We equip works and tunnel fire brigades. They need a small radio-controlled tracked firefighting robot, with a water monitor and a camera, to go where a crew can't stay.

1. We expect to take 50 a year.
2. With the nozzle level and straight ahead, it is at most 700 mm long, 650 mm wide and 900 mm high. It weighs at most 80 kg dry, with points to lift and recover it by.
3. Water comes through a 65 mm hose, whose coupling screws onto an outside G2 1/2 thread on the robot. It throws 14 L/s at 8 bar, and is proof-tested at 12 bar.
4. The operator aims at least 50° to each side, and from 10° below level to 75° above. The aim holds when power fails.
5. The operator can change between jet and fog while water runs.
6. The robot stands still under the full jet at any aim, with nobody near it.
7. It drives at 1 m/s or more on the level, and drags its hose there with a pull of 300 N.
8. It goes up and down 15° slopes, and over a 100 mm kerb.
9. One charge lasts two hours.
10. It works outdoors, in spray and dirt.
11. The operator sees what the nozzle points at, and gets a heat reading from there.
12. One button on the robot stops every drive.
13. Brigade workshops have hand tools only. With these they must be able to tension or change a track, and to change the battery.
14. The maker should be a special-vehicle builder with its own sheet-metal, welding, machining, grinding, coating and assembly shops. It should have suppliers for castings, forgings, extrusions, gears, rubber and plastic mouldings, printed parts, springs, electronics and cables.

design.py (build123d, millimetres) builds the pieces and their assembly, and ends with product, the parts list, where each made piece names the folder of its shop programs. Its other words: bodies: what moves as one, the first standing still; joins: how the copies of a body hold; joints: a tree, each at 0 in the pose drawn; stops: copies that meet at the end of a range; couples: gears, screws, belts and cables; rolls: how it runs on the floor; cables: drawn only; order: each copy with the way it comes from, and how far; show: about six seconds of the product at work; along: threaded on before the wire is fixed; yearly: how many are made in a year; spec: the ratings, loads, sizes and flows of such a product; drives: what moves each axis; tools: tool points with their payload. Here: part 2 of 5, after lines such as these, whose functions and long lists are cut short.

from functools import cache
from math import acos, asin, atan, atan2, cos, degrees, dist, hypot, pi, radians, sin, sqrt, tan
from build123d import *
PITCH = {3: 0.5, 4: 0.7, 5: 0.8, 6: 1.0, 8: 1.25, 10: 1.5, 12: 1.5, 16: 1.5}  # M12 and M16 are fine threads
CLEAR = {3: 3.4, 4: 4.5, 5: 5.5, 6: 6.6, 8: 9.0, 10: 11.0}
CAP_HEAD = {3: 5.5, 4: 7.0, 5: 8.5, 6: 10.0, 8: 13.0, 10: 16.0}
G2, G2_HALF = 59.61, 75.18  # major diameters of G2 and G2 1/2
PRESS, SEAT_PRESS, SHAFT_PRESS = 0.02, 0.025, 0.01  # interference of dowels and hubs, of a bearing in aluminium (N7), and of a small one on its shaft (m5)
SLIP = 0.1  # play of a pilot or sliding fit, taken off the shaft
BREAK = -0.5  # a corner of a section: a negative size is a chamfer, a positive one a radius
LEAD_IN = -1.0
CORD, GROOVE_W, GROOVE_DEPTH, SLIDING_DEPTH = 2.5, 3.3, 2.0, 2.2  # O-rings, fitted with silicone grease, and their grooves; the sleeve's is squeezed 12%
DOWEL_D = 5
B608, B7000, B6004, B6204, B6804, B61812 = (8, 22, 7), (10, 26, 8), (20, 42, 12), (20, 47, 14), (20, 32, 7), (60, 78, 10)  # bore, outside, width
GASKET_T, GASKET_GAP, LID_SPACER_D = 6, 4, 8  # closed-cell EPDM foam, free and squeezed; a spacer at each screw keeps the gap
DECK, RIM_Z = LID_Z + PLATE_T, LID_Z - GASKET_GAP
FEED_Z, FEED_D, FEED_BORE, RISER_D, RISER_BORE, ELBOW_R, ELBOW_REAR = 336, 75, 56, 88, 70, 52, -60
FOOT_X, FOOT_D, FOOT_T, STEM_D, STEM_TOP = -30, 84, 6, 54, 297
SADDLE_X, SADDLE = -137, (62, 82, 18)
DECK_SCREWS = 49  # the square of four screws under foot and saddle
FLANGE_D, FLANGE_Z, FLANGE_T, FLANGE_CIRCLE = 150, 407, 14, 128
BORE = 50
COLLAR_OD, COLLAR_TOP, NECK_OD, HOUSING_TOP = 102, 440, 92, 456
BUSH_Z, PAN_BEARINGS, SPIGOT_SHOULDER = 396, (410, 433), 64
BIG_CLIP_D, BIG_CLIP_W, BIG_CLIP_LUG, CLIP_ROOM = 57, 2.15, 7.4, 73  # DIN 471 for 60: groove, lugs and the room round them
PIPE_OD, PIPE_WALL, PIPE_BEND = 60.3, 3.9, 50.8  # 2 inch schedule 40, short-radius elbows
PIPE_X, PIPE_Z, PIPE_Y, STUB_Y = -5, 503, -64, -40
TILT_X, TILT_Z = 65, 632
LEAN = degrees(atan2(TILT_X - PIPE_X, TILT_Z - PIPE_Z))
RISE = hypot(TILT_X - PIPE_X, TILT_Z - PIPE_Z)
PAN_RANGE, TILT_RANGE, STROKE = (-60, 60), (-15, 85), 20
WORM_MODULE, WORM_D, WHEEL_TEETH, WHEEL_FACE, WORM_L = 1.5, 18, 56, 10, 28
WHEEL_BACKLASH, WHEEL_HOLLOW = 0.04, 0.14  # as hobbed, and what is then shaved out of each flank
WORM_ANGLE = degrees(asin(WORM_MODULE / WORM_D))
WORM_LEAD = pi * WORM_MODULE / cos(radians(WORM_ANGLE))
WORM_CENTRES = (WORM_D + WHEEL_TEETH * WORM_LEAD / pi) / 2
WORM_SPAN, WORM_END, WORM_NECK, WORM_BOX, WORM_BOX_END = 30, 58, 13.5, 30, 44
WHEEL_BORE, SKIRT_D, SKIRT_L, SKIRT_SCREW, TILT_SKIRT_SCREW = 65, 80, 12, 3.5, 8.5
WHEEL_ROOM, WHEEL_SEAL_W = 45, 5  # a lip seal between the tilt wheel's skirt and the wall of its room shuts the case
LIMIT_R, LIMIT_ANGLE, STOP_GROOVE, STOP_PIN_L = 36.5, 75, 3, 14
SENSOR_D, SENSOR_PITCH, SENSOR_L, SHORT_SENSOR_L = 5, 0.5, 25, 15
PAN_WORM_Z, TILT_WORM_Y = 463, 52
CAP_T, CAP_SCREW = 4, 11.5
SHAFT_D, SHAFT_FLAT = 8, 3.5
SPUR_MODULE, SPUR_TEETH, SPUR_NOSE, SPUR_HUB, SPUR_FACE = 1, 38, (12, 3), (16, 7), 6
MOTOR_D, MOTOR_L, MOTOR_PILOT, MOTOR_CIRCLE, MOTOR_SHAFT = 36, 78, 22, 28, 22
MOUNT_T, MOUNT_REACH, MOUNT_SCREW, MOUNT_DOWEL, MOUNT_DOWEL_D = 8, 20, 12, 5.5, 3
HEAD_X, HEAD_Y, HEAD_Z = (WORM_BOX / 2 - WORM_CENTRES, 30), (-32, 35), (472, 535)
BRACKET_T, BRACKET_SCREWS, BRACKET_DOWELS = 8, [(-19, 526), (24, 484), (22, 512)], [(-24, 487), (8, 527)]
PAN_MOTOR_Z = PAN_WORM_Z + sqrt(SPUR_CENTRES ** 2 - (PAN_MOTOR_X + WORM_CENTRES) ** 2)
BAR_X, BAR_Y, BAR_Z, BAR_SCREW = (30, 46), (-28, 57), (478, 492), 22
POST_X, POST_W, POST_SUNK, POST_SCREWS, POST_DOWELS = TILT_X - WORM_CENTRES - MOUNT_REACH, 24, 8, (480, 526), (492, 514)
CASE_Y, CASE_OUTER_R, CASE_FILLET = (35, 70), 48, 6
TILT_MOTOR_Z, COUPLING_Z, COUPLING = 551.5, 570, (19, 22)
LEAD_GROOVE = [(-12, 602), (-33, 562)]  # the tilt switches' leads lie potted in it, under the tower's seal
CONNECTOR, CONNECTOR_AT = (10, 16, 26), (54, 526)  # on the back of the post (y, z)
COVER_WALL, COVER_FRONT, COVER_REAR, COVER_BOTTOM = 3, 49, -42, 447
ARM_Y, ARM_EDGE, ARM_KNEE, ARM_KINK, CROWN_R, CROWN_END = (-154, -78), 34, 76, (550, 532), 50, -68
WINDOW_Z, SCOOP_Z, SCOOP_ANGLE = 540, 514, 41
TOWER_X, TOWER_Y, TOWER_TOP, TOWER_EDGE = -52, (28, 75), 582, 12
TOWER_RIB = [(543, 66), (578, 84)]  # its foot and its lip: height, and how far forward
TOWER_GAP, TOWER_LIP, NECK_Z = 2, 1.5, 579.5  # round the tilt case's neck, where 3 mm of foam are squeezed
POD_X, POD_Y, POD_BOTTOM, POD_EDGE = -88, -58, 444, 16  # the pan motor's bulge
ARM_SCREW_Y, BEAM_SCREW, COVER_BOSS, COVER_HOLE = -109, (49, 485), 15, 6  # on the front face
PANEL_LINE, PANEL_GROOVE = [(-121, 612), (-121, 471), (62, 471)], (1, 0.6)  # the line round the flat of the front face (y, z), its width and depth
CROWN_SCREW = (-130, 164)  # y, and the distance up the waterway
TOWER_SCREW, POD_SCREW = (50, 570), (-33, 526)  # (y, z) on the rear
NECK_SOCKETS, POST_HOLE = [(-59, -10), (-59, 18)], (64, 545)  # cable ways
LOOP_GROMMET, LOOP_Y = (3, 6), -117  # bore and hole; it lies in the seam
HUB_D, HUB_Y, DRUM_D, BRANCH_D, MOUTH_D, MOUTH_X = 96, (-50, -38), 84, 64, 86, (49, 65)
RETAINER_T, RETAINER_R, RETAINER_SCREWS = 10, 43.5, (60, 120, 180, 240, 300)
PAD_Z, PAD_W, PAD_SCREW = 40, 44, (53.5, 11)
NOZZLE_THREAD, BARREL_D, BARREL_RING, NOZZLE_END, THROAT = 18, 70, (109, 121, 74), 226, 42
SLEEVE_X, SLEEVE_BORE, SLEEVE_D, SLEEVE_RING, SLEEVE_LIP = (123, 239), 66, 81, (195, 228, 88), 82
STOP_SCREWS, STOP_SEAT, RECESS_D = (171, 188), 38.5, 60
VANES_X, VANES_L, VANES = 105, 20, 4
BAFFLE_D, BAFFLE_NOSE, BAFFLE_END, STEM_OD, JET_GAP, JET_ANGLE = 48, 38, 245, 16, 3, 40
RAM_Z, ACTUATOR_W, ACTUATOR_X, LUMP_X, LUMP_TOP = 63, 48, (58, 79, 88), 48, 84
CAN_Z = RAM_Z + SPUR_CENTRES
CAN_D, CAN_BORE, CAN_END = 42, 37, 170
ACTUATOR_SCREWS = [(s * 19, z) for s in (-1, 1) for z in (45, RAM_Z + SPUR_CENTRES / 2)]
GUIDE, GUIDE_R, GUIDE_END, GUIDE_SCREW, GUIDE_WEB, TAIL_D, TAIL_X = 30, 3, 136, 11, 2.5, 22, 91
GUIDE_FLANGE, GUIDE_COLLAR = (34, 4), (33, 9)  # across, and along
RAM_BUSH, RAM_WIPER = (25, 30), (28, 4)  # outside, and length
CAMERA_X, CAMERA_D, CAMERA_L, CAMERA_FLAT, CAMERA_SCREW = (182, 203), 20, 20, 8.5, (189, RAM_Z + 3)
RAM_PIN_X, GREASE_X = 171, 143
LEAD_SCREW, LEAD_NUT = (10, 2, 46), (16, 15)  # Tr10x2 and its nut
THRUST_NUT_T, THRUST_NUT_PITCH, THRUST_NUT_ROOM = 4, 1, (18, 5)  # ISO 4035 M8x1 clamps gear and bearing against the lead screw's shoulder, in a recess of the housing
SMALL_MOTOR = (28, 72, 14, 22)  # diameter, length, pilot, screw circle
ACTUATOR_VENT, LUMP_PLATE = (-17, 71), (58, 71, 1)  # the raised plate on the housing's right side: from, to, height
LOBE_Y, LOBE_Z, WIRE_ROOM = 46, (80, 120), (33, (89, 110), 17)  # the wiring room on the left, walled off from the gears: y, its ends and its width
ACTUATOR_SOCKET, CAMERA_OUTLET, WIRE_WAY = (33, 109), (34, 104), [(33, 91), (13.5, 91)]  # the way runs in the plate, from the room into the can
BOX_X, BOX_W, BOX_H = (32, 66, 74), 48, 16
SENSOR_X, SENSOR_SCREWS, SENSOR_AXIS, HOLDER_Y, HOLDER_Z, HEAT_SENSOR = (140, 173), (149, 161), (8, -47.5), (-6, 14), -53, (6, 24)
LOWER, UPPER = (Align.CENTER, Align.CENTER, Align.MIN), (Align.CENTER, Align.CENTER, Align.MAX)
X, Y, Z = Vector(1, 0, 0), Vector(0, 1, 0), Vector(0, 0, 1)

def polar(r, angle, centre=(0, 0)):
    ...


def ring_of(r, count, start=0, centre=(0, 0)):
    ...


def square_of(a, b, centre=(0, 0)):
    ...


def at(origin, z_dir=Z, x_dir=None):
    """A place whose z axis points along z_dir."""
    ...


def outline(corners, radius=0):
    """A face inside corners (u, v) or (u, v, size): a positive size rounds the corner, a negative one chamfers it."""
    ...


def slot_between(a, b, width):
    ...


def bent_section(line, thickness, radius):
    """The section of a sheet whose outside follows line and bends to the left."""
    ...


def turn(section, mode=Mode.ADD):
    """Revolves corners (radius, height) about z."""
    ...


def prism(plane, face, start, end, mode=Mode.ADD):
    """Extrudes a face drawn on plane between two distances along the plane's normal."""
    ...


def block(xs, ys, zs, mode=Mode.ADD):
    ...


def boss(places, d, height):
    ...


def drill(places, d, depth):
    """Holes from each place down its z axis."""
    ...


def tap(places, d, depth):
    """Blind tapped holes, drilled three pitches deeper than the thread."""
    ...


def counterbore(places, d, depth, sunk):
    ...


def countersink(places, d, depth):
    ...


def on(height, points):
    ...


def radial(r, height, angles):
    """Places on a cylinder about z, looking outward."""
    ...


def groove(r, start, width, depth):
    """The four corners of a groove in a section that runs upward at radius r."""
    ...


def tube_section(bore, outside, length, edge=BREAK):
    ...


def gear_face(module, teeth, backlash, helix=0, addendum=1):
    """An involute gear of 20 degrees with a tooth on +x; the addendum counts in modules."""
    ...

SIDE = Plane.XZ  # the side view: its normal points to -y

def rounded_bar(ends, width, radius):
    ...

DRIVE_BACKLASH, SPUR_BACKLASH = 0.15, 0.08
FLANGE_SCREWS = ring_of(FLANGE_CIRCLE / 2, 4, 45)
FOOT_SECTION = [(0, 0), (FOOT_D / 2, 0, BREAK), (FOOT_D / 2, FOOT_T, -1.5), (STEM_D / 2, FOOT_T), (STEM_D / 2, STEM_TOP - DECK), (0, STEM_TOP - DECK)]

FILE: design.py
def make_foot():
    with BuildPart() as foot:
        turn(FOOT_SECTION)
        drill(on(FOOT_T, square_of(DECK_SCREWS, DECK_SCREWS)), 6, FOOT_T)
    return foot.part


def make_saddle():
    with BuildPart() as saddle:
        Box(*SADDLE, align=LOWER)
        with Locations(at((0, 0, FEED_Z - DECK), X)):
            Cylinder(FEED_D / 2, SADDLE[0], mode=Mode.SUBTRACT)
        tap([at((*p, 0), -Z) for p in square_of(DECK_SCREWS, DECK_SCREWS)], 6, 9)
        tap([at((0, -SADDLE[1] / 2, SADDLE[2] / 2), -Y)], 5, 9)  # the bonding screw
    return saddle.part


# ---- Pan swivel: the housing's origin lies on its flange face, the head's at the height of the cross tube
WHEEL_Z = PAN_WORM_Z - WHEEL_FACE / 2 - SKIRT_L
SKIRT_SCREWS = (45, 135, 225, 315)
PAN_HOUSING_SECTION = [(c[0], c[1] - FLANGE_Z, *c[2:]) for c in [
    (B61812[1] / 2, FLANGE_Z, BREAK), (FLANGE_D / 2, FLANGE_Z, LEAD_IN), (FLANGE_D / 2, FLANGE_Z + FLANGE_T + 1, LEAD_IN), (COLLAR_OD / 2, FLANGE_Z + FLANGE_T + 1),
    *groove(COLLAR_OD / 2, COLLAR_TOP - 12, 2, 1.5), *groove(COLLAR_OD / 2, COLLAR_TOP - 6, 2, 1.5), (COLLAR_OD / 2, COLLAR_TOP, -1.5), (NECK_OD / 2, COLLAR_TOP),
    (NECK_OD / 2, HOUSING_TOP - 4), (NECK_OD / 2 - 3.5, HOUSING_TOP), (SKIRT_D / 2 + SLIP / 2, HOUSING_TOP, BREAK), (SKIRT_D / 2 + SLIP / 2, WHEEL_Z), (B61812[1] / 2 - 3, WHEEL_Z),
    (B61812[1] / 2 - 3, PAN_BEARINGS[1] + B61812[2]), (B61812[1] / 2, PAN_BEARINGS[1] + B61812[2])]]
FLANGE_SUNK = 6


def make_pan_housing():
    with BuildPart() as housing:
        turn(PAN_HOUSING_SECTION)
        counterbore(on(FLANGE_T + 1, FLANGE_SCREWS), 8, FLANGE_T + 1, FLANGE_SUNK)
        countersink(radial(NECK_OD / 2, WHEEL_Z + SKIRT_SCREW - FLANGE_Z, SKIRT_SCREWS), 4, 8)
    return housing.part


BEARING_SPACER_SECTION = tube_section(B61812[1] - 6, B61812[1] - 2 * SLIP, PAN_BEARINGS[1] - PAN_BEARINGS[0] - B61812[2], -0.3)


def make_bearing_spacer():
    with BuildPart() as spacer:
        turn(BEARING_SPACER_SECTION)
    return spacer.part


SEAL_Z = BUSH_Z + 3.5
BUSH_L = PAN_BEARINGS[0] - BUSH_Z
BUSH_SECTION = [(B61812[0] / 2, 0, BREAK), ((B61812[1] - SLIP) / 2, 0, LEAD_IN), *groove((B61812[1] - SLIP) / 2, SEAL_Z - BUSH_Z, GROOVE_W, GROOVE_DEPTH - SLIP / 2),
                ((B61812[1] - SLIP) / 2, BUSH_L, BREAK), (CLIP_ROOM / 2, BUSH_L), (CLIP_ROOM / 2, BUSH_L - 3.5), (B61812[0] / 2, BUSH_L - 3.5, LEAD_IN)]


def make_seal_bush():
    with BuildPart() as bush:
        turn(BUSH_SECTION)
    return bush.part


SPIGOT_R, NOSE_GROOVE = (B61812[0] + PRESS) / 2, 3


def spigot_nose(bearing, edge=0):
    """The end of a swivel's spigot up to its first bearing: an O-ring's groove, then a circlip's."""
    nose, tip = B61812[0] / 2 - SLIP, bearing - BUSH_L + 0.5
    return [(BORE / 2, tip, BREAK), (nose, tip, BREAK), *groove(nose, tip + NOSE_GROOVE, GROOVE_W, GROOVE_DEPTH - SLIP),
            (nose, bearing - BIG_CLIP_W), (BIG_CLIP_D / 2, bearing - BIG_CLIP_W), (BIG_CLIP_D / 2, bearing), (SPIGOT_R, bearing, edge)]


HEAD_BORE_TOP, CROSS_BORE_END, HEAD_CHAMFER = 12, 12, 14
SHOULDER_Z = PAN_BEARINGS[1] + B61812[2] - PIPE_Z
PAN_SPIGOT_SECTION = [*spigot_nose(PAN_BEARINGS[0] - PIPE_Z, -0.3), (SPIGOT_R, SHOULDER_Z), (SPIGOT_SHOULDER / 2, SHOULDER_Z, -0.3), (SPIGOT_SHOULDER / 2, HEAD_Z[0] - PIPE_Z)]
POST_MID = POST_X - POST_W / 2


def make_pan_head(stock=0):
    """Stock is what is left on the tilt case's seat until the waterway is welded."""
    top, low = HEAD_Z[1] - PIPE_Z, HEAD_Z[0] - PIPE_Z
    rear = lambda points: [at((HEAD_X[0], y, z - PIPE_Z), -X) for y, z in points]
    left = lambda heights: [at((POST_MID, HEAD_Y[1] + stock, z - PIPE_Z), Y) for z in heights]
    with BuildPart() as head:
        turn([*PAN_SPIGOT_SECTION, (BORE / 2, low)])
        prism(SIDE, outline([(HEAD_X[0], low), (HEAD_X[1], low), (HEAD_X[1], top, -HEAD_CHAMFER), (HEAD_X[0], top)]), -HEAD_Y[1] - stock, -HEAD_Y[0])
        drill([(0, 0, HEAD_BORE_TOP)], BORE, HEAD_BORE_TOP - low)
        drill([(TILT_X - WORM_CENTRES, TILT_WORM_Y, top)], MOTOR_D + 4, top - low)  # room for the tilt motor
        boss([at((PIPE_X, HEAD_Y[0], 0), -Y)], PIPE_OD, HEAD_Y[0] - STUB_Y)
        drill([at((PIPE_X, STUB_Y, 0), -Y)], BORE, CROSS_BORE_END - STUB_Y)
        tap(rear(BRACKET_SCREWS), 5, 10)
        drill(rear(BRACKET_DOWELS), DOWEL_D - PRESS, 6)
        tap(left(POST_SCREWS), 6, 10)
        drill(left(POST_DOWELS), DOWEL_D - PRESS, 7)
        tap([at((HEAD_X[1], s * BAR_SCREW, sum(BAR_Z) / 2 - PIPE_Z), X) for s in (-1, 1)], 4, 9)
    return head.part


def make_cross_tube():
    with BuildPart() as tube:
        turn(tube_section(PIPE_OD - 2 * PIPE_WALL, PIPE_OD, STUB_Y - PIPE_Y, 0))
    return tube.part


def make_rise_tube():
    with BuildPart() as tube:
        turn(tube_section(PIPE_OD - 2 * PIPE_WALL, PIPE_OD, RISE - 2 * PIPE_BEND, 0))
    return tube.part


# The waterway lies in one leaning plane
UP_PIPE, OFF_PIPE = Vector(sin(radians(LEAN)), 0, cos(radians(LEAN))), Vector(cos(radians(LEAN)), 0, -sin(radians(LEAN)))


def on_pipe(y, up, off=0):
    return Vector(PIPE_X, y, PIPE_Z) + UP_PIPE * up + OFF_PIPE * off


BOSS_FOOT = on_pipe(ARM_SCREW_Y, PIPE_BEND - sqrt(PIPE_BEND ** 2 - (ARM_SCREW_Y - PIPE_Y) ** 2), PIPE_OD / 2)
BOSS_D, BOSS_L = 12, COVER_FRONT - COVER_WALL - BOSS_FOOT.X


def make_cover_boss():
    with BuildPart() as stud:
        boss([(0, 0, -BOSS_D)], BOSS_D, BOSS_L + BOSS_D)
        split(bisect_by=Plane(origin=(0, 0, 0), z_dir=(sin(radians(LEAN)), 0, cos(radians(LEAN)))))
        drill([(0, 0, BOSS_L)], 5, BOSS_L + BOSS_D)
    return stud.part


# The tilt spigot's z points to the robot's right, from the middle of the outlet. Its seat and grooves are cut after welding, with the tilt case's seat on the pan head
TILT_SPIGOT_END = [(SPIGOT_SHOULDER / 2, 5 - HUB_Y[0]), (PIPE_OD / 2, 7 - HUB_Y[0]), (PIPE_OD / 2, -PIPE_Y, BREAK), (BORE / 2, -PIPE_Y, LEAD_IN)]
TILT_SPIGOT_SECTION = [*spigot_nose(-HUB_Y[0] - B61812[2]), (SPIGOT_R, -HUB_Y[0]), (SPIGOT_SHOULDER / 2, -HUB_Y[0]), *TILT_SPIGOT_END]


def make_tilt_spigot():
    with BuildPart() as spigot:
        turn(TILT_SPIGOT_SECTION)
    return spigot.part


RETAINER_SECTION = [(CLIP_ROOM / 2, 0, BREAK), (HUB_D / 2, 0, BREAK), (HUB_D / 2, RETAINER_T, -1.5), (CLIP_ROOM / 2, RETAINER_T, BREAK)]
RETAINER_HOLES = [polar(RETAINER_R, a - 90 - LEAN) for a in RETAINER_SCREWS]


def make_bearing_retainer():
    with BuildPart() as retainer:
        turn(RETAINER_SECTION)
        drill(on(RETAINER_T, RETAINER_HOLES), CLEAR[4], RETAINER_T)
    return retainer.part


# ---- Worm drives
WHEEL_R, THROAT_R = WORM_CENTRES - WORM_D / 2, WORM_D / 2 - WORM_MODULE
WHEEL_TIP_R = WHEEL_R + 1.25 * WORM_MODULE
WHEEL_MID, WHEEL_TOP = SKIRT_L + WHEEL_FACE / 2, SKIRT_L + WHEEL_FACE
WORM_WHEEL_SECTION = [(WHEEL_BORE / 2, 0, BREAK), (SKIRT_D / 2, 0, BREAK), (SKIRT_D / 2, SKIRT_L), (WHEEL_TIP_R, SKIRT_L), (WHEEL_TIP_R, WHEEL_TOP), (WHEEL_BORE / 2, WHEEL_TOP, BREAK)]
STOP_PINS = [polar(LIMIT_R, s * LIMIT_ANGLE) for s in (-1, 1)]


def flank_hollow(z):
    """How deep the worm's own shape is shaved into a hobbed flank, at z from the middle of the teeth."""
    return max(0, WHEEL_HOLLOW - (WORM_D / 2 - sqrt(WORM_D ** 2 / 4 - z ** 2)) * tan(radians(20)))


def wheel_twist(z):
    return degrees(z * tan(radians(WORM_ANGLE)) / WHEEL_R)


@cache
def throated_wheel():
    """Its flanks fit the worm along a line of 5 mm: 200 MPa under the nozzle's 8 N m, and 440 at the tilt's rated 40."""
    # The teeth are hobbed straight through before they are shaved, so their roots don't follow the throat
    levels = [WHEEL_FACE * k / 8 for k in range(-4, 5)]
    sections = [Location((0, 0, WHEEL_MID + z), (0, 0, wheel_twist(z))) * gear_face(WORM_MODULE, WHEEL_TEETH, WHEEL_BACKLASH + 2 * flank_hollow(z), WORM_ANGLE, 1.4) for z in levels]
    with BuildPart() as teeth:
        add(Solid.make_loft([section.outer_wire() for section in sections]))
        boss([(0, 0, 0)], SKIRT_D + 0.2, SKIRT_L)
    with BuildPart() as wheel:
        turn(WORM_WHEEL_SECTION)
        with Locations((0, 0, WHEEL_MID)):
            Torus(WORM_CENTRES, THROAT_R, mode=Mode.SUBTRACT)
        add(teeth.part, mode=Mode.INTERSECT)
        drill(on(WHEEL_TOP, STOP_PINS), DOWEL_D - PRESS, STOP_PIN_L - STOP_GROOVE)
    return wheel.part


def make_worm_wheel():
    with BuildPart() as wheel:
        add(throated_wheel())
        drill(radial(SKIRT_D / 2, SKIRT_SCREW, SKIRT_SCREWS), 4, 9)
    return wheel.part


def make_tilt_wheel():
    """Its screws stand next to the teeth, so that the seal has a plain track on the skirt."""
    with BuildPart() as wheel:
        add(throated_wheel())
        drill(radial(SKIRT_D / 2, TILT_SKIRT_SCREW, SKIRT_SCREWS), 4, 9)
    return wheel.part


WORM_TIP_R, WORM_ROOT_R = WORM_D / 2 + WORM_MODULE, WORM_D / 2 - 1.25 * WORM_MODULE
WORM_SEAT = WORM_SPAN + B7000[2]
WORM_SEATS = (B7000[0] + SHAFT_PRESS, B7000[0] - 0.025)  # the driven end slides into its bearing, and is set with retaining compound


def worm_section(stock=0):
    tight, sliding = (d / 2 + stock for d in WORM_SEATS)
    return [(0, -WORM_SEAT), (tight, -WORM_SEAT, BREAK - stock), (tight, -WORM_SPAN), (WORM_NECK / 2, -WORM_SPAN, -0.3), (WORM_NECK / 2, -WORM_L / 2, 0.8), (WORM_TIP_R, -WORM_L / 2),
            (WORM_TIP_R, WORM_L / 2), (WORM_NECK / 2, WORM_L / 2, 0.8), (WORM_NECK / 2, WORM_SPAN, -0.3), (sliding, WORM_SPAN), (sliding, WORM_SEAT + 1, BREAK - stock),
            (SHAFT_D / 2 - 0.02, WORM_SEAT + 1), (SHAFT_D / 2 - 0.02, WORM_END, BREAK), (0, WORM_END)]


WORM_GAP = WORM_LEAD / 2 - 2 * 1.25 * WORM_MODULE * tan(radians(20))  # width of the groove at its root
WORM_FLAT = 14


def make_worm():
    """One right-hand start; the groove crosses +x in the middle of the worm."""
    wide = WORM_GAP + 2 * (WORM_TIP_R + 0.3 - WORM_ROOT_R) * tan(radians(20))
    gap = Plane.XZ * outline([(WORM_ROOT_R, -WORM_GAP / 2), (WORM_TIP_R + 0.3, -wide / 2), (WORM_TIP_R + 0.3, wide / 2), (WORM_ROOT_R, WORM_GAP / 2)])
    one_turn = Solid.sweep(gap, Edge.make_helix(WORM_LEAD, WORM_LEAD, WORM_D / 2), is_frenet=True)
    with BuildPart() as worm:
        turn(worm_section())
        for k in range(-4, 4):
            add(one_turn.moved(Location((0, 0, k * WORM_LEAD))), mode=Mode.SUBTRACT)
        block((SHAFT_FLAT, SHAFT_D), (-SHAFT_D, SHAFT_D), (WORM_END - WORM_FLAT, WORM_END), Mode.SUBTRACT)
    return worm.part


WORM_BORE, WORM_WAY = B7000[1] + 0.03, 21  # a sliding fit: the bearing behind the cap is set with retaining compound
CAP_SCREWS = [(s * CAP_SCREW, s * CAP_SCREW) for s in (-1, 1)]


def worm_bore(end, length):
    """The bore of a worm's bearings, from the cap's face at end."""
    drill([end], WORM_BORE, 2 * WORM_SEAT)
    drill([end], WORM_WAY, length)
    tap([end * Location((*p, 0)) for p in CAP_SCREWS], 3, 7)


def make_worm_cap():
    with BuildPart() as cap:
        Box(WORM_BOX, WORM_BOX, CAP_T, align=LOWER)
        drill([at((0, 0, 0), -Z)], 19, 1.5)
        drill(on(CAP_T, CAP_SCREWS), CLEAR[3], CAP_T)
    return cap.part


MOUNT_Y = WORM_BOX_END - MOUNT_T


def make_worm_bracket():
    """Its origin lies on the pan axis, at the height of the worm."""
    half, face, top = WORM_BOX / 2, HEAD_X[0], HEAD_Z[1] - 2 - PAN_WORM_Z
    ledge = HEAD_Z[0] - PAN_WORM_Z
    rear = lambda points: [at((face - BRACKET_T, y, z - PAN_WORM_Z), -X) for y, z in points]
    with BuildPart() as bracket:
        block((face - WORM_BOX, face), (-WORM_SEAT, WORM_BOX_END), (-half, half))
        block((face - BRACKET_T, face), (-WORM_SEAT, WORM_BOX_END), (half, top))
        block((face, -30), (-WORM_SEAT, WORM_BOX_END), (ledge - 3.5, ledge))  # the stop pins meet this ledge
        drill([at((0, 0, -half), -Z)], 2 * (NECK_OD / 2 + 1), half + ledge - 3.5)
        drill([(0, 0, ledge)], SPIGOT_SHOULDER + 2, 3.5)
        worm_bore(at((-WORM_CENTRES, -WORM_SEAT, 0), -Y), WORM_SEAT + WORM_BOX_END)
        counterbore(rear(BRACKET_SCREWS), 5, BRACKET_T, 3.5)
        drill(rear(BRACKET_DOWELS), DOWEL_D + PRESS, BRACKET_T)
        drill(rear([(MOUNT_Y + MOUNT_T / 2, PAN_MOTOR_Z + s * MOUNT_SCREW) for s in (-1, 1)]), CLEAR[4], BRACKET_T)
        drill(rear([(MOUNT_Y + MOUNT_T / 2, PAN_MOTOR_Z + s * MOUNT_DOWEL) for s in (-1, 1)]), MOUNT_DOWEL_D + PRESS, BRACKET_T)
        drill(rear([POD_SCREW]), 5, BRACKET_T)
    return bracket.part


MOTOR_SCREWS = ring_of(MOTOR_CIRCLE / 2, 4)


def make_motor_plate():
    with BuildPart() as plate:
        block((-MOTOR_D / 2, MOUNT_REACH), (-MOTOR_D / 2, MOTOR_D / 2), (0, MOUNT_T))
        drill([(0, 0, MOUNT_T)], MOTOR_PILOT, MOUNT_T)
        drill(on(MOUNT_T, MOTOR_SCREWS), CLEAR[3], MOUNT_T)
        tap([at((MOUNT_REACH, s * MOUNT_SCREW, MOUNT_T / 2), X) for s in (-1, 1)], 4, 9)
        drill([at((MOUNT_REACH, s * MOUNT_DOWEL, MOUNT_T / 2), X) for s in (-1, 1)], MOUNT_DOWEL_D - PRESS, 5.5)
    return plate.part


SPUR_TEETH_Z = SPUR_NOSE[1] + SPUR_HUB[1]
SPUR_L, SPUR_SCREW_Z = SPUR_TEETH_Z + SPUR_FACE, SPUR_NOSE[1] + SPUR_HUB[1] / 2
SPUR_TIP_R = SPUR_MODULE * (SPUR_TEETH / 2 + 1)
SPUR_SECTION = [(SHAFT_D / 2, 0, -0.3), (SPUR_NOSE[0] / 2, 0, -0.3), (SPUR_NOSE[0] / 2, SPUR_NOSE[1]), (SPUR_HUB[0] / 2, SPUR_NOSE[1], -0.3), (SPUR_HUB[0] / 2, SPUR_TEETH_Z),
                (SPUR_TIP_R, SPUR_TEETH_Z), (SPUR_TIP_R, SPUR_L), (SHAFT_D / 2, SPUR_L, -0.3)]


def make_spur_gear():
    with BuildPart() as gear:
        turn(SPUR_SECTION)
        prism(Plane.XY, gear_face(SPUR_MODULE, SPUR_TEETH, SPUR_BACKLASH), -1, SPUR_L + 1, Mode.INTERSECT)
        drill(radial(SPUR_HUB[0] / 2, SPUR_SCREW_Z, [0]), 4, SPUR_HUB[0] / 2)
    return gear.part


PAN_SENSORS = [polar(LIMIT_R, s * (LIMIT_ANGLE - PAN_RANGE[1])) for s in (-1, 1)]


def make_sensor_bar():
    """Holds the pan's limit switches and the front cover; its origin lies on the pan axis."""
    height = BAR_Z[1] - BAR_Z[0]
    with BuildPart() as bar:
        extrude(outline([(BAR_X[0], BAR_Y[0]), (BAR_X[1] - 3, BAR_Y[0]), (BAR_X[1] - 3, 39, 3.2), (BAR_X[1], 41), (BAR_X[1], BAR_Y[1]), (BAR_X[0] + 3, BAR_Y[1]),
                         (BAR_X[0] + 3, HEAD_Y[1], 3.2), (BAR_X[0], HEAD_Y[1] - 2)]), height)
        drill(on(height, PAN_SENSORS), SENSOR_D, height)
        counterbore([at((BAR_X[1] - 3, s * BAR_SCREW, height / 2), X) for s in (-1, 1)], 4, 13, 4)
        drill([at((BAR_X[1], BEAM_SCREW[0], height / 2), X)], 5, 13)
    return bar.part


TILT_MID = sum(TILT_RANGE) / 2
TILT_SENSOR_ANGLES = [TILT_MID + s * (LIMIT_ANGLE - (TILT_RANGE[1] - TILT_RANGE[0]) / 2) for s in (-1, 1)]
TILT_WHEEL_Y = TILT_WORM_Y - WHEEL_FACE / 2 - SKIRT_L
CASE_FLOOR_Y = TILT_WHEEL_Y + WHEEL_TOP + 1
TRUNNION_Y, TRUNNION_R = CASE_FLOOR_Y + 1.5, (B6804[0] + SHAFT_PRESS) / 2
TRUNNION_BORE = B6804[1] + 0.02  # the bearing floats in it: the swivel alone places the outlet
CONNECTOR_SCREW = (CONNECTOR_AT[0], CONNECTOR_AT[1] - CONNECTOR[2] / 2 - 5)
NECK_X = (POST_X - POST_W, TILT_X - WORM_CENTRES + WORM_BOX / 2)  # where the case passes through the tower's roof


def make_tilt_case():
    """The closed case of wheel and worm, on its post; the origin lies on the tilt axis, in the middle of the outlet."""
    (back, front), rear, post = (x - TILT_X for x in NECK_X), -WORM_CENTRES - WORM_BOX / 2, POST_X - TILT_X
    foot, neck, sweep = HEAD_Z[0] - TILT_Z, NECK_Z - TILT_Z, LIMIT_ANGLE + (TILT_RANGE[1] - TILT_RANGE[0]) / 2 + 3
    outside = lambda x, heights: [at((x - TILT_X, CASE_Y[1], z - TILT_Z), Y) for z in heights]
    on_post = lambda x, way, points: [at((x, y, z - TILT_Z), X * way) for y, z in points]
    mount = lambda apart: [(TILT_WORM_Y + s * apart, TILT_MOTOR_Z + MOUNT_T / 2) for s in (-1, 1)]
    with BuildPart() as case:
        with BuildSketch(SIDE.offset(-CASE_Y[1])) as side:
            add(outline([(back, foot), (post, foot), (post, neck, CASE_FILLET), (front, neck), (front, 0), (0, 0), (0, WORM_SEAT), (rear, WORM_SEAT), (rear, neck + 41, 8), (back, neck + 12, 8)]))
            Circle(CASE_OUTER_R)
            fillet(side.vertices().filter_by(lambda v: abs(hypot(v.X, v.Y) - CASE_OUTER_R) < 0.01 and v.X < 0), CASE_FILLET)
        extrude(amount=CASE_Y[1] - CASE_Y[0])
        drill([at((0, 0, 0), -Y)], 2 * WHEEL_ROOM, CASE_FLOOR_Y)
        add(at((0, CASE_Y[0], 0), Y) * Solid.make_cone(WHEEL_ROOM - BREAK, WHEEL_ROOM, -BREAK), mode=Mode.SUBTRACT)
        drill([at((0, 0, 0), -Y)], TRUNNION_BORE, TRUNNION_Y + B6804[2] + 1)
        with BuildSketch(SIDE.offset(-CASE_FLOOR_Y)):  # the stop pins meet the ends of this groove
            with BuildLine(mode=Mode.PRIVATE) as path:
                CenterArc((0, 0), LIMIT_R, TILT_MID - sweep, 2 * sweep)
            SlotArc(path.line.edge(), 7)
        extrude(amount=-STOP_GROOVE, mode=Mode.SUBTRACT)
        worm_bore(at((-WORM_CENTRES, TILT_WORM_Y, WORM_SEAT)), WORM_SEAT - neck)
        drill([at((x, CASE_Y[1], z), Y) for x, z in (polar(LIMIT_R, a) for a in TILT_SENSOR_ANGLES)], SENSOR_D, 12)
        counterbore(outside(POST_MID, POST_SCREWS), 6, CASE_Y[1] - CASE_Y[0], POST_SUNK)
        drill([at((POST_MID - TILT_X, CASE_Y[0], z - TILT_Z), -Y) for z in POST_DOWELS], DOWEL_D + PRESS, 8)
        prism(SIDE, slot_between(*[(x - TILT_X, z - TILT_Z) for x, z in LEAD_GROOVE], 6), -CASE_Y[1], 3 - CASE_Y[1], Mode.SUBTRACT)
        drill(on_post(back, -1, mount(MOUNT_SCREW)), CLEAR[4], POST_W)
        drill(on_post(post, 1, mount(MOUNT_DOWEL)), MOUNT_DOWEL_D + PRESS, 6)
        tap(on_post(back, -1, [TOWER_SCREW]), 5, 11)
        tap(on_post(back, -1, [CONNECTOR_SCREW]), 3, 7)
        drill(on_post(back, -1, [POST_HOLE]), 6, POST_W)
    return case.part


def neck_face(gap):
    """The tilt case's section in the tower's roof, grown by a gap."""
    (rear, front), (right, left) = ((low - gap, high + gap) for low, high in (NECK_X, CASE_Y))
    return outline([(rear, right), (front, right), (front, left), (rear, left)], gap)


def make_tower_seal():
    with BuildPart() as seal:
        extrude(neck_face(TOWER_GAP + 1), GASKET_T)
        prism(Plane.XY, neck_face(0), 0, GASKET_T, Mode.SUBTRACT)
    return seal.part


# ---- Neck covers, in the product's own coordinates
def arm_face(w):
    """The side view of the upper arm, w inside the skin."""
    knee, r, ends = COVER_BOTTOM + ARM_KNEE, CROWN_R - w, []
    for way, x, z in zip((1, -1), (COVER_REAR, COVER_FRONT), ARM_KINK):
        slope = degrees(atan2(TILT_Z - z, TILT_X - x) + way * asin(CROWN_R / dist((x, z), (TILT_X, TILT_Z))))
        ends.append(((x + way * w, z - way * w * tan(radians(90 - slope) / 2)), polar(r, slope + way * 90, (TILT_X, TILT_Z))))
    (rear, rear_top), (front, front_top) = ends
    with BuildSketch(mode=Mode.PRIVATE) as arm:
        with BuildLine():
            FilletPolyline((rear[0], knee), rear, rear_top, radius=70 - w)
            ThreePointArc(rear_top, polar(r, 45, (TILT_X, TILT_Z)), front_top)
            FilletPolyline(front_top, front, (front[0], knee), radius=20 + w)
            Line((front[0], knee), (rear[0], knee))
        make_face()
    return arm.sketch.face()


def rounded_box(xs, ys, zs, r, w):
    box = Solid.make_box(*(b - a - 2 * w for a, b in (xs, ys, zs)), Plane((xs[0] + w, ys[0] + w, zs[0] + w)))
    return box.fillet(r - w, box.edges())


def rib_face(w):
    """The side view of the rib under the nozzle, w inside the skin."""
    (foot, near), (lip, far), root = *TOWER_RIB, COVER_FRONT - 9
    return outline([(root, foot + w), (near - w, foot + w, 2), (near - w, foot + 20 + w / 2, 20 + w), (far - 2 * w, lip), (far - 2 * w, TOWER_TOP - w), (root, TOWER_TOP - w)])

@cache
def neck_form(w):
    """The neck's outer body, or with w = COVER_WALL the room inside it."""
    knee, knee_y = COVER_BOTTOM + ARM_KNEE, ARM_Y[0] + ARM_KNEE
    rear, front, bottom = COVER_REAR + w, COVER_FRONT - w, COVER_BOTTOM + w
    beam = lambda y, r: SIDE.offset(-y) * outline([(rear, bottom, r - w), (front, bottom, r - w), (front, knee), (rear, knee)])
    window = outline([(ARM_Y[1] - w, -w, 14 + w), (TOWER_Y[0] + w, -w, 10 + w), (TOWER_Y[0] + w, 200), (ARM_Y[1] - w, 200)])
    scoop = Plane(origin=(COVER_FRONT, 0, SCOOP_Z), x_dir=Y, z_dir=(cos(radians(SCOOP_ANGLE)), 0, -sin(radians(SCOOP_ANGLE))))
    with BuildPart() as arm:
        prism(SIDE, arm_face(w), -ARM_Y[1] - 20, -ARM_Y[0] - w)
        fillet(arm.faces().sort_by(Axis.Y)[0].edges().filter_by_position(Axis.Z, knee + 1, 1000), ARM_EDGE - w)
    with BuildPart() as base:
        loft([beam(knee_y, ARM_EDGE), beam(-20, 20), beam(TOWER_Y[1] - w, 20)], ruled=True)
        block((rear, front), (ARM_Y[1] + 20, TOWER_Y[1] - w), (knee, TOWER_TOP - w))
        block((TOWER_X + w, rear), (TOWER_Y[0] + w, TOWER_Y[1] - w), (knee - 30, TOWER_TOP - w))
        fillet(base.faces().sort_by(Axis.Y)[-1].edges().filter_by(lambda e: e.center().Z < knee - 40 or e.center().X > front - 1), TOWER_EDGE - w)
    with BuildPart() as neck:
        add([arm.part, base.part])
        revolve(beam(knee_y, ARM_EDGE), Axis((0, knee_y, knee), -X), 90)
        prism(Plane.YZ.shift_origin((0, 0, WINDOW_Z)), window, -100, 200, Mode.SUBTRACT)
        prism(scoop, window, -60, 100, Mode.SUBTRACT)
        boss([at((TILT_X, ARM_Y[1] - w, TILT_Z), Y)], 2 * (CROWN_R - 1 - w), CROWN_END - ARM_Y[1])
        boss([(0, 0, HOUSING_TOP + 1 - w)], NECK_OD + 5 - 2 * w, 22)
        add(rounded_box((POD_X, POD_EDGE), (POD_Y, TOWER_Y[1] - 0.5), (POD_BOTTOM, POD_TOP), POD_EDGE, w))
        prism(SIDE, slot_between((-WORM_CENTRES, PAN_WORM_Z), (0, PAN_WORM_Z), 2 * SPUR_TIP_R + 5 - 1.2 * w), w - WORM_END - 5, -w - WORM_END + 10)  # room for the worm's gear
        prism(SIDE, rib_face(w), w - TOWER_Y[0] - 20, -w - TOWER_Y[0])
        prism(Plane.XY, neck_face(TOWER_GAP + COVER_WALL - w), TOWER_TOP - COVER_WALL - 1, TOWER_TOP + TOWER_LIP + w)
    return neck.part


def behind_seam():
    """All that lies behind the seam of the two covers, which follows their widest section; they are bedded on sealant."""
    low, high, arm_middle = 400, 760, sum(ARM_Y) / 2
    behind = lambda bend: outline([(-200, low), (0, low), (0, ARM_KINK[0]), (TILT_X, bend), (TILT_X, high), (-200, high)])
    with BuildPart() as rear:
        prism(SIDE, behind(TILT_Z), -arm_middle, 200)
        prism(SIDE, behind(TILT_Z - CROWN_R - 7), -CROWN_END - 8, -arm_middle)
        block((-200, 0), (CROWN_END + 8, 200), (low, high))
    return rear.part


CROWN_PLACE = at(on_pipe(*CROWN_SCREW), OFF_PIPE)
CROWN_SEAT, CROWN_GRIP = 47, 8
CROWN_HEAD = CROWN_PLACE * Location((0, 0, CROWN_SEAT))
FRONT_SCREWS = [at((COVER_FRONT + 3, BOSS_FOOT.Y, BOSS_FOOT.Z), X), at((COVER_FRONT + 3, *BEAM_SCREW), X)]
REAR_SEATS, REAR_GRIP = [at((POST_X - POST_W - 5, *TOWER_SCREW), -X), at((HEAD_X[0] - BRACKET_T - 5, *POD_SCREW), -X)], 5
POD_TOP, SOCKET_HOLES = WINDOW_Z - 0.5, (16.25, 12.3)
LOOP_HOLE = Vector(TILT_X, LOOP_Y, TILT_Z + CROWN_R)


@cache
def neck_shell():
    with BuildPart() as shell:
        add(neck_form(0))
        add(neck_form(COVER_WALL), mode=Mode.SUBTRACT)
        drill([(0, 0, HOUSING_TOP + 1)], NECK_OD + 2, 30)
        drill([at((TILT_X, CROWN_END, TILT_Z), Y)], PIPE_OD + 5, COVER_WALL)  # closed round the elbow with sealant
        drill([LOOP_HOLE + Z], LOOP_GROMMET[1], 8)
        drill([(0, WORM_END - 2.5, COVER_BOTTOM)], 4, 10)  # drains the lowest place
    return shell.part


def slanted_boss(face, place):
    """A boss along x, from a face drawn across x, that ends square to a slanting screw."""
    with BuildPart() as stud:
        prism(Plane.YZ, face, 0, 2 * TILT_X)
        split(bisect_by=Plane(place), keep=Keep.BOTTOM)
    return stud.part


def front_casting():
    width, depth = PANEL_GROOVE
    _, y, z = CROWN_HEAD.position
    pad = slot_between((y, z), (y, z + 5), COVER_BOSS)
    line = Solid.extrude(Plane.YZ.offset(25) * bent_section(PANEL_LINE, width, 48), (TILT_X + CROWN_R, 0, 0)) - neck_form(0).moved(Location((-depth, 0, 0)))
    with BuildPart() as cover:
        add(neck_shell())
        add([behind_seam(), line], mode=Mode.SUBTRACT)
        boss([p * Location((0, 0, -5)) for p in FRONT_SCREWS], COVER_BOSS, 5)
        add(slanted_boss(Location((y, z)) * Face(Wire.make_circle(COVER_BOSS / 2)), CROWN_HEAD) - behind_seam() - neck_form(COVER_WALL / 2))
        add((slanted_boss(pad, CROWN_HEAD) - slanted_boss(pad, CROWN_HEAD * Location((0, 0, -CROWN_GRIP)))) & neck_form(COVER_WALL / 2))  # inside
    return cover.part


def make_front_cover():
    with BuildPart() as cover:
        add(front_casting())
        drill(FRONT_SCREWS, COVER_HOLE, 8)
        drill([CROWN_HEAD], COVER_HOLE, 12)
    return cover.part


def rear_casting():
    _, y, z = CROWN_PLACE.position
    with BuildPart() as cover:
        add(neck_shell())
        add(behind_seam(), mode=Mode.INTERSECT)
        add(slanted_boss(slot_between((y, z), (y, z + 6), 11), CROWN_PLACE) & neck_form(COVER_WALL / 2))
        add(Solid.extrude(Plane.YZ * outline([(ARM_Y[0], z + 1.5), (y, z + 1.5), (y, z + 4.5), (ARM_Y[0], z + 4.5)]), (TILT_X, 0, 0)) & neck_form(COVER_WALL / 2))
        for seat in REAR_SEATS:
            add((seat * Solid.make_cylinder(COVER_BOSS / 2, 50, Plane.XY.offset(-REAR_GRIP))) & neck_form(COVER_WALL / 2))
            drill([seat * Location((0, 0, 50))], CAP_HEAD[5] + 1, 50)
    return cover.part


def make_rear_cover():
    with BuildPart() as cover:
        add(rear_casting())
        tap([CROWN_PLACE], 5, 10)
        drill(REAR_SEATS, COVER_HOLE, REAR_GRIP)
        for place, d in zip(NECK_SOCKETS, SOCKET_HOLES):
            drill(on(POD_TOP, [place]), d, COVER_WALL)
    return cover.part


# ---- Outlet and nozzle: the origin lies on the tilt axis; round pieces have z pointing the way the water goes
DRUM_SECTION = [(0, HUB_Y[0]), (HUB_D / 2, HUB_Y[0]), (HUB_D / 2, HUB_Y[1], 3), (DRUM_D / 2, HUB_Y[1] + 4, 3), (DRUM_D / 2, TILT_WHEEL_Y), ((WHEEL_BORE - SLIP) / 2, TILT_WHEEL_Y),
                ((WHEEL_BORE - SLIP) / 2, TILT_WHEEL_Y + WHEEL_TOP, LEAD_IN), (11.75, TILT_WHEEL_Y + WHEEL_TOP), (11.75, TRUNNION_Y), (TRUNNION_R, TRUNNION_Y),
                (TRUNNION_R, TRUNNION_Y + B6804[2], BREAK), (0, TRUNNION_Y + B6804[2])]
BRANCH_SECTION = [(0, 0), (BRANCH_D / 2, 0), (BRANCH_D / 2, MOUTH_X[0] - 8), (MOUTH_D / 2, MOUTH_X[0], 3), (MOUTH_D / 2, MOUTH_X[1]), (0, MOUTH_X[1])]
CHAMBER_SECTION = [(0, -26), (BORE / 2, -26), (32, -19, 4), (32, 20, 4), (BORE / 2 - 2, 28, 4), (BORE / 2 - 2, 46, 4), (0, 47)]
SWIVEL_BORES = [(B61812[1] / 2, HUB_Y[0], BREAK), (B61812[1] / 2, HUB_Y[0] + B61812[2]), (CLIP_ROOM / 2, HUB_Y[0] + B61812[2]), (CLIP_ROOM / 2, HUB_Y[0] + B61812[2] + 3.5),
                (B61812[0] / 2, HUB_Y[0] + B61812[2] + 3.5, LEAD_IN), (B61812[0] / 2, HUB_Y[0] + B61812[2] + BUSH_L)]
THREAD_X = MOUTH_X[1] - NOZZLE_THREAD
MOUTH_BORES = [(30, MOUTH_X[1], BREAK), (30, MOUTH_X[1] - 5), (G2 / 2, MOUTH_X[1] - 5), (G2 / 2, THREAD_X + 1), (30, THREAD_X + 1), (30, THREAD_X - 3.5)]  # G2, between an O-ring's seat and a relief
ALONG_Y, ALONG_X = at((0, 0, 0), Y), at((0, 0, 0), X)
PAD_SCREWS = [(PAD_SCREW[0], s * PAD_SCREW[1]) for s in (-1, 1)]
DIMPLE = 2  # for the tips of the wheel's set screws
CASE_RELIEF_R = CASE_OUTER_R + 1.5  # the mouth is cut back round the tilt case


def spun(place, section):
    return place * Solid.revolve(Plane.XZ * outline(section), 360, Axis.Z)


def make_outlet_body():
    with BuildPart() as outlet:
        add([spun(ALONG_Y, DRUM_SECTION), spun(ALONG_X, BRANCH_SECTION)])
        block((MOUTH_X[0] - 10, MOUTH_X[1]), (-PAD_W / 2, PAD_W / 2), (-PAD_Z - 2, PAD_Z))
        block((MOUTH_X[0] - 10, MOUTH_X[1]), (-PAD_W, PAD_W), (PAD_Z, PAD_Z + 9), Mode.SUBTRACT)
        block((MOUTH_X[0] - 10, MOUTH_X[1]), (-PAD_W, PAD_W), (-PAD_Z - 9, -PAD_Z - 2), Mode.SUBTRACT)
        prism(SIDE, Face(Wire.make_circle(CASE_RELIEF_R)) - Face(Wire.make_circle(DRUM_D / 2)), -MOUTH_D / 2, 1 - CASE_Y[0], Mode.SUBTRACT)
        add(spun(ALONG_Y, CHAMBER_SECTION), mode=Mode.SUBTRACT)
        drill([at((MOUTH_X[1], 0, 0), X)], BORE - 1, MOUTH_X[1] - 10)
        add(spun(ALONG_Y, [(0, HUB_Y[0] - 1), (HUB_D / 2, HUB_Y[0] - 1), (HUB_D / 2, HUB_Y[0]), *SWIVEL_BORES, (0, SWIVEL_BORES[-1][1])]), mode=Mode.SUBTRACT)
        add(spun(ALONG_X, [(0, MOUTH_X[1] + 1), (40, MOUTH_X[1] + 1), (40, MOUTH_X[1]), *MOUTH_BORES, (0, MOUTH_BORES[-1][1])]), mode=Mode.SUBTRACT)
        tap([at((x, HUB_Y[0], z), -Y) for x, z in RETAINER_HOLES], 4, 7.5)
        tap(on(PAD_Z, PAD_SCREWS), 4, 7.5)
        tap([at((*p, -PAD_Z - 2), -Z) for p in PAD_SCREWS], 4, 7.5)
        drill([ALONG_Y * p for p in radial(WHEEL_BORE / 2, TILT_WHEEL_Y + TILT_SKIRT_SCREW, SKIRT_SCREWS)], 4.2, DIMPLE)
    return outlet.part


NOZZLE_R = (SLEEVE_BORE - SLIP) / 2
SLEEVE_SEAL_X = NOZZLE_END - 9
RECESS_X = (STOP_SCREWS[0] - 3, STOP_SCREWS[1] + 3 + STROKE)
SEAT_FLARE = 3
NOZZLE_SECTION = [(BORE / 2, THREAD_X, BREAK), (G2 / 2, THREAD_X, -1.8), (G2 / 2, MOUTH_X[1] - 4), (28, MOUTH_X[1] - 4), (28, MOUTH_X[1]), (BARREL_D / 2 + 1.5, MOUTH_X[1], BREAK),
                  (BARREL_D / 2 + 1.5, MOUTH_X[1] + 2), (BARREL_D / 2, MOUTH_X[1] + 3.5), (BARREL_D / 2, BARREL_RING[0]), (BARREL_RING[2] / 2, BARREL_RING[0], LEAD_IN),
                  (BARREL_RING[2] / 2, BARREL_RING[1], BREAK), (NOZZLE_R, BARREL_RING[1]), *groove(NOZZLE_R, RECESS_X[0], RECESS_X[1] - RECESS_X[0], NOZZLE_R - RECESS_D / 2),
                  *groove(NOZZLE_R, SLEEVE_SEAL_X, GROOVE_W, SLIDING_DEPTH - SLIP / 2), (NOZZLE_R, NOZZLE_END, LEAD_IN),
                  (THROAT / 2 + SEAT_FLARE * tan(radians(JET_ANGLE)), NOZZLE_END), (THROAT / 2, NOZZLE_END - SEAT_FLARE), (THROAT / 2, VANES_X + VANES_L), (BORE / 2, VANES_X + VANES_L)]
VANES_SCREW = (VANES_X + VANES_L / 2, 140)  # along the nozzle, and round it


def make_nozzle_body():
    with BuildPart() as body:
        turn(NOZZLE_SECTION)
        drill(radial(BARREL_RING[2] / 2, VANES_SCREW[0], [VANES_SCREW[1]]), 5, 14)
    return body.part


VANES_SECTION = [(0, 0), ((BORE - SLIP) / 2, 0, BREAK), ((BORE - SLIP) / 2, VANES_L, BREAK), (0, VANES_L)]


def make_straightener():
    with BuildPart() as vanes:
        turn(VANES_SECTION)
        with BuildSketch() as windows:
            Circle(THROAT / 2 + 1)
            Circle(STEM_OD / 2, mode=Mode.SUBTRACT)
            with PolarLocations(0, VANES // 2, angular_range=180):
                Rectangle(BORE, 2.5, mode=Mode.SUBTRACT)
            fillet(windows.vertices(), 3.2)
        extrude(amount=VANES_L, mode=Mode.SUBTRACT)
        drill([(0, 0, VANES_L)], 8, VANES_L)
    return vanes.part


def baffle_cone(r):
    return NOZZLE_END - SEAT_FLARE + JET_GAP / sin(radians(JET_ANGLE)) + (r - THROAT / 2) / tan(radians(JET_ANGLE))


BAFFLE_SEAT = VANES_X + 122  # under the head of the M8 x 120 screw
BAFFLE_SECTION = [(CLEAR[8] / 2, VANES_X + VANES_L), (STEM_OD / 2, VANES_X + VANES_L, BREAK), (STEM_OD / 2, baffle_cone(STEM_OD / 2)), (BAFFLE_D / 2, baffle_cone(BAFFLE_D / 2)),
                  (BAFFLE_D / 2, BAFFLE_END - 12, BREAK), (BAFFLE_NOSE / 2, BAFFLE_END - 12), *groove(BAFFLE_NOSE / 2, BAFFLE_END - 8, 2, 1), (BAFFLE_NOSE / 2, BAFFLE_END, LEAD_IN),
                  (14, BAFFLE_END, LEAD_IN), (14, BAFFLE_END - 6), (7, BAFFLE_END - 6, BREAK), (7, BAFFLE_SEAT), (CLEAR[8] / 2, BAFFLE_SEAT)]


def make_baffle():
    with BuildPart() as baffle:
        turn(BAFFLE_SECTION)
    return baffle.part


SLEEVE_SECTION = [(SLEEVE_BORE / 2, SLEEVE_X[0], LEAD_IN), (SLEEVE_D / 2 - 2, SLEEVE_X[0], BREAK), (SLEEVE_D / 2, SLEEVE_X[0] + 14), (SLEEVE_D / 2, SLEEVE_RING[0]),
                  (SLEEVE_RING[2] / 2, SLEEVE_RING[0], -2), *groove(SLEEVE_RING[2] / 2, SLEEVE_RING[1] - 6, 1.5, 0.8), (SLEEVE_RING[2] / 2, SLEEVE_RING[1], LEAD_IN),
                  (SLEEVE_LIP / 2, SLEEVE_RING[1]), (SLEEVE_LIP / 2, SLEEVE_X[1], -1.5), (SLEEVE_BORE / 2 + 3, SLEEVE_X[1], LEAD_IN), (SLEEVE_BORE / 2 + 3, SLEEVE_X[1] - 9),
                  (SLEEVE_BORE / 2, SLEEVE_X[1] - 9, BREAK)]


def make_sleeve():
    with BuildPart() as sleeve:
        turn(SLEEVE_SECTION)
        drill([p for z in STOP_SCREWS for p in radial(STOP_SEAT + 8, z, [180])], 14, 8)
        drill([p for z in STOP_SCREWS for p in radial(STOP_SEAT, z, [180])], 6, 8)
        drill(radial(SLEEVE_D / 2, RAM_PIN_X, [90]), 6.1, 4.5)
        drill([p for z in SENSOR_SCREWS for p in radial(SLEEVE_D / 2, z, [270])], 3, 9)
    return sleeve.part


# ---- Pattern actuator: its pieces are drawn across x, with (y, z) in the sketch
ACROSS = Plane.YZ
GUIDE_SCREWS = square_of(2 * GUIDE_SCREW, 2 * GUIDE_SCREW, (0, RAM_Z))
SMALL_MOTOR_SCREWS = ring_of(SMALL_MOTOR[3] / 2, 2, 0, (0, CAN_Z))
GEAR_ROOM_X = ACTUATOR_X[1] - 15


def across(x, points, way=1):
    return [at((x, *p), X * way) for p in points]


def actuator_face():
    half = ACTUATOR_W / 2
    return outline([(-half, PAD_Z), (half, PAD_Z), (half, LOBE_Z[0] - 4, 8), (LOBE_Y, LOBE_Z[0], 8), (LOBE_Y, LOBE_Z[1], 10), (0, CAN_Z + half), (-half, CAN_Z + half, half - 2)])


def make_actuator_housing():
    room_y, room_z, room_w = WIRE_ROOM
    side, raised = -ACTUATOR_W / 2, -ACTUATOR_W / 2 - LUMP_PLATE[2]
    with BuildPart() as housing:
        prism(ACROSS, actuator_face(), ACTUATOR_X[0], ACTUATOR_X[1])
        block((LUMP_X, ACTUATOR_X[0]), (-ACTUATOR_W / 2, ACTUATOR_W / 2), (PAD_Z, LUMP_TOP))
        prism(ACROSS, outline([(0, PAD_Z), (raised, PAD_Z), (raised, LUMP_TOP - 2), (side, LUMP_TOP + 1, 9), (side, CAN_Z), (0, CAN_Z)]), *LUMP_PLATE[:2])
        drill(across(ACTUATOR_X[1], [(0, RAM_Z), (0, CAN_Z)]), 2 * SPUR_TIP_R + 1.5, ACTUATOR_X[1] - GEAR_ROOM_X)
        drill(across(GEAR_ROOM_X, [(0, RAM_Z)]), *THRUST_NUT_ROOM)
        prism(ACROSS, slot_between(*[(room_y, z) for z in room_z], room_w), GEAR_ROOM_X, ACTUATOR_X[1], Mode.SUBTRACT)
        drill(across(GEAR_ROOM_X, [ACTUATOR_SOCKET]), 12, GEAR_ROOM_X - ACTUATOR_X[0])
        tap(across(LUMP_X, [ACTUATOR_VENT], -1), 4, 7)
        drill(across(LUMP_X, [ACTUATOR_VENT], -1), 4 - PITCH[4], GEAR_ROOM_X + 2 - LUMP_X)
        tap(across(ACTUATOR_X[1], ACTUATOR_SCREWS), 3, 8)
        counterbore(on(LUMP_TOP, PAD_SCREWS), 4, LUMP_TOP - PAD_Z, 5)
    return housing.part


def make_actuator_plate():
    rear, front = ACTUATOR_X[1:]
    with BuildPart() as plate:
        prism(ACROSS, actuator_face(), rear, front)
        boss(across(front, [(0, CAN_Z)]), CAN_BORE - SLIP, 8)
        drill(across(front + 8, [(0, CAN_Z)]), SMALL_MOTOR[0] + 1, 8)
        drill(across(front, [(0, CAN_Z)]), SMALL_MOTOR[2], front - rear)
        drill(across(front, [(0, RAM_Z)]), B608[1], B608[2])
        drill(across(front, [(0, RAM_Z)]), 15, front - rear)
        drill(across(front, ACTUATOR_SCREWS + GUIDE_SCREWS + SMALL_MOTOR_SCREWS), CLEAR[3], front - rear)
        drill(across(front, [CAMERA_OUTLET]), 12, front - rear)
        drill(across(front + 8, WIRE_WAY[1:]), 5, front + 8 - rear)
        prism(ACROSS, slot_between(*WIRE_WAY, 5), rear, front - 2, Mode.SUBTRACT)
    return plate.part


CAN_L = CAN_END - ACTUATOR_X[2]
CAN_SECTION = [(CAN_BORE / 2, 0, BREAK), (CAN_D / 2, 0, -0.3), (CAN_D / 2, CAN_L, -0.8), (2, CAN_L), (2, CAN_L - 1.5), (0, CAN_L - 1.5), (0, CAN_L - 3), (CAN_BORE / 2, CAN_L - 3)]


def make_motor_can():
    with BuildPart() as can:
        turn(CAN_SECTION)
        drill(radial(CAN_D / 2, 4, [0]), 3, 4)
    return can.part


def make_ram_guide():
    rear = ACTUATOR_X[2]
    with BuildPart() as guide:
        for side, start, end in ((GUIDE, rear, GUIDE_END), (GUIDE_FLANGE[0], rear, rear + GUIDE_FLANGE[1]), (GUIDE_COLLAR[0], GUIDE_END - GUIDE_COLLAR[1], GUIDE_END)):
            prism(ACROSS, Location((0, RAM_Z)) * rounded_bar((-side / 2, side / 2), side, GUIDE_R + (side - GUIDE) / 2), start, end)
        mouth = across(GUIDE_END, [(0, RAM_Z)])
        drill(mouth, *RAM_WIPER)
        drill(mouth, RAM_BUSH[0], RAM_WIPER[1] + RAM_BUSH[1])
        drill(mouth, TAIL_D + 1, GUIDE_END - rear - GUIDE_WEB)
        drill(mouth, 16, GUIDE_END - rear)
        tap(across(rear, GUIDE_SCREWS, -1), 3, 8)
    return guide.part


def make_ram():
    """The square ram with its round tail; the box at its end holds the camera."""
    with BuildPart() as ram:
        boss(across(TAIL_X, [(0, RAM_Z)]), TAIL_D - SLIP, GUIDE_END + 1 - TAIL_X)
        prism(ACROSS, outline(square_of(GUIDE - 2, GUIDE - 2, (0, RAM_Z))[:2] + square_of(GUIDE - 2, GUIDE - 2, (0, RAM_Z))[:1:-1], 2), GUIDE_END + 1, CAMERA_X[0])
        prism(ACROSS, outline([(-GUIDE / 2, RAM_Z - 16, 1), (GUIDE / 2, RAM_Z - 16, 1), (GUIDE / 2, RAM_Z + 16, 6), (-GUIDE / 2, RAM_Z + 16, 6)]), *CAMERA_X)
        block((RAM_PIN_X - 7, CAMERA_X[0]), (1 - GUIDE / 2, GUIDE / 2 - 1), (SLEEVE_D / 2 + 1.5, RAM_Z))
        drill(across(TAIL_X, [(0, RAM_Z)], -1), LEAD_NUT[0] + SLIP / 2, LEAD_NUT[1])
        drill(across(TAIL_X, [(0, RAM_Z)], -1), LEAD_SCREW[0] + 1, GREASE_X + 4 - TAIL_X)
        drill([at((GREASE_X, -GUIDE / 2, RAM_Z), -Y)], 4, GUIDE / 2)  # for grease; a set screw shuts it
        drill([at((CAMERA_SCREW[0], -GUIDE / 2, CAMERA_SCREW[1]), -Y)], 4, GUIDE / 2)
        drill([at((CAMERA_X[0] - 3, GUIDE / 2, RAM_Z), Y)], 4, GUIDE / 2)  # the camera's lead is potted in it
        drill(across(CAMERA_X[1], [(0, RAM_Z)]), CAMERA_D, CAMERA_L + 6)
        drill([at((RAM_PIN_X, 0, SLEEVE_D / 2 + 1.5), -Z)], 6 - PRESS, 11)
    return ram.part


def make_junction_box():
    top, floor = -PAD_Z - 2, -PAD_Z - 2 - BOX_H
    with BuildPart() as box:
        prism(SIDE, outline([(BOX_X[0], top), (BOX_X[0], floor, 2), (BOX_X[1], floor, 2), (BOX_X[2], top)]), -BOX_W / 2, BOX_W / 2)
        block((MOUTH_X[0] - 8, MOUTH_X[1] - 2), (-5.5, 5.5), (floor + 2, top), Mode.SUBTRACT)
        drill(across(BOX_X[2], [(0, top - BOX_H + 5)]), 4.5, BOX_X[2] - BOX_X[0])
        counterbore([at((*p, floor), -Z) for p in PAD_SCREWS], 4, BOX_H, 6)
    return box.part


def make_sensor_holder():
    with BuildPart() as holder:
        prism(SIDE, outline([(SENSOR_X[0], -34), (SENSOR_X[0], HOLDER_Z, 5), (SENSOR_X[1] - 5, HOLDER_Z, 2), (SENSOR_X[1] + 3, -34)]), -HOLDER_Y[1], -HOLDER_Y[0])
        with Locations(ALONG_X):
            Cylinder(SLEEVE_D / 2, 400, mode=Mode.SUBTRACT)
        drill(across(SENSOR_X[1] + 3, [SENSOR_AXIS]), HEAT_SENSOR[0] + 0.2, SENSOR_X[1] + 3 - SENSOR_X[0])
        counterbore([at((x, 0, HOLDER_Z), -Z) for x in SENSOR_SCREWS], 3, 14, 6)
    return holder.part


# ---- Bought fasteners: a screw's origin lies under its head, and its shank points to -z
HEX = {3: 5.5, 4: 7, 5: 8, 6: 10, 8: 13, 12: 18, 16: 24, 22: 27}  # across flats
HEX_KEY = {3: 2.5, 4: 3, 5: 4, 6: 5, 8: 6, 10: 8}
BUTTON_HEAD = {3: (5.7, 1.65), 4: (7.6, 2.2), 5: (9.5, 2.75), 6: (10.5, 3.3), 8: (14, 4.4)}
WASHER = {5: (5.3, 10, 1), 6: (6.4, 12, 1.6), 8: (8.4, 16, 1.6)}
INNER_RING = {B608: 12.5, B7000: 15.1, B6004: 27, B6204: 28.6, B6804: 23.8, B61812: 66}


def hexagon(across_flats, start, end, mode=Mode.ADD):
    prism(Plane.XY, outline(ring_of(across_flats / sqrt(3), 6)), start, end, mode)


def shank(d, length):
    return [(0, -length), (d / 2, -length, -min(0.12 * d, 0.6)), (d / 2, 0)]


def make_cap_screw(d, length):
    with BuildPart() as screw:
        turn([*shank(d, length), (CAP_HEAD[d] / 2, 0), (CAP_HEAD[d] / 2, d, -0.1 * d), (0, d)])
        hexagon(HEX_KEY[d], 0.45 * d, d, Mode.SUBTRACT)
    return screw.part


def make_button_screw(d, length):
    across_head, height = BUTTON_HEAD[d]
    with BuildPart() as screw:
        turn([*shank(d, length), (across_head / 2, 0), (across_head / 2, 0.3 * height), (0.36 * across_head, 0.75 * height), (0.22 * across_head, height), (0, height)])
        hexagon(0.6 * d, 0.3 * height, height, Mode.SUBTRACT)
    return screw.part
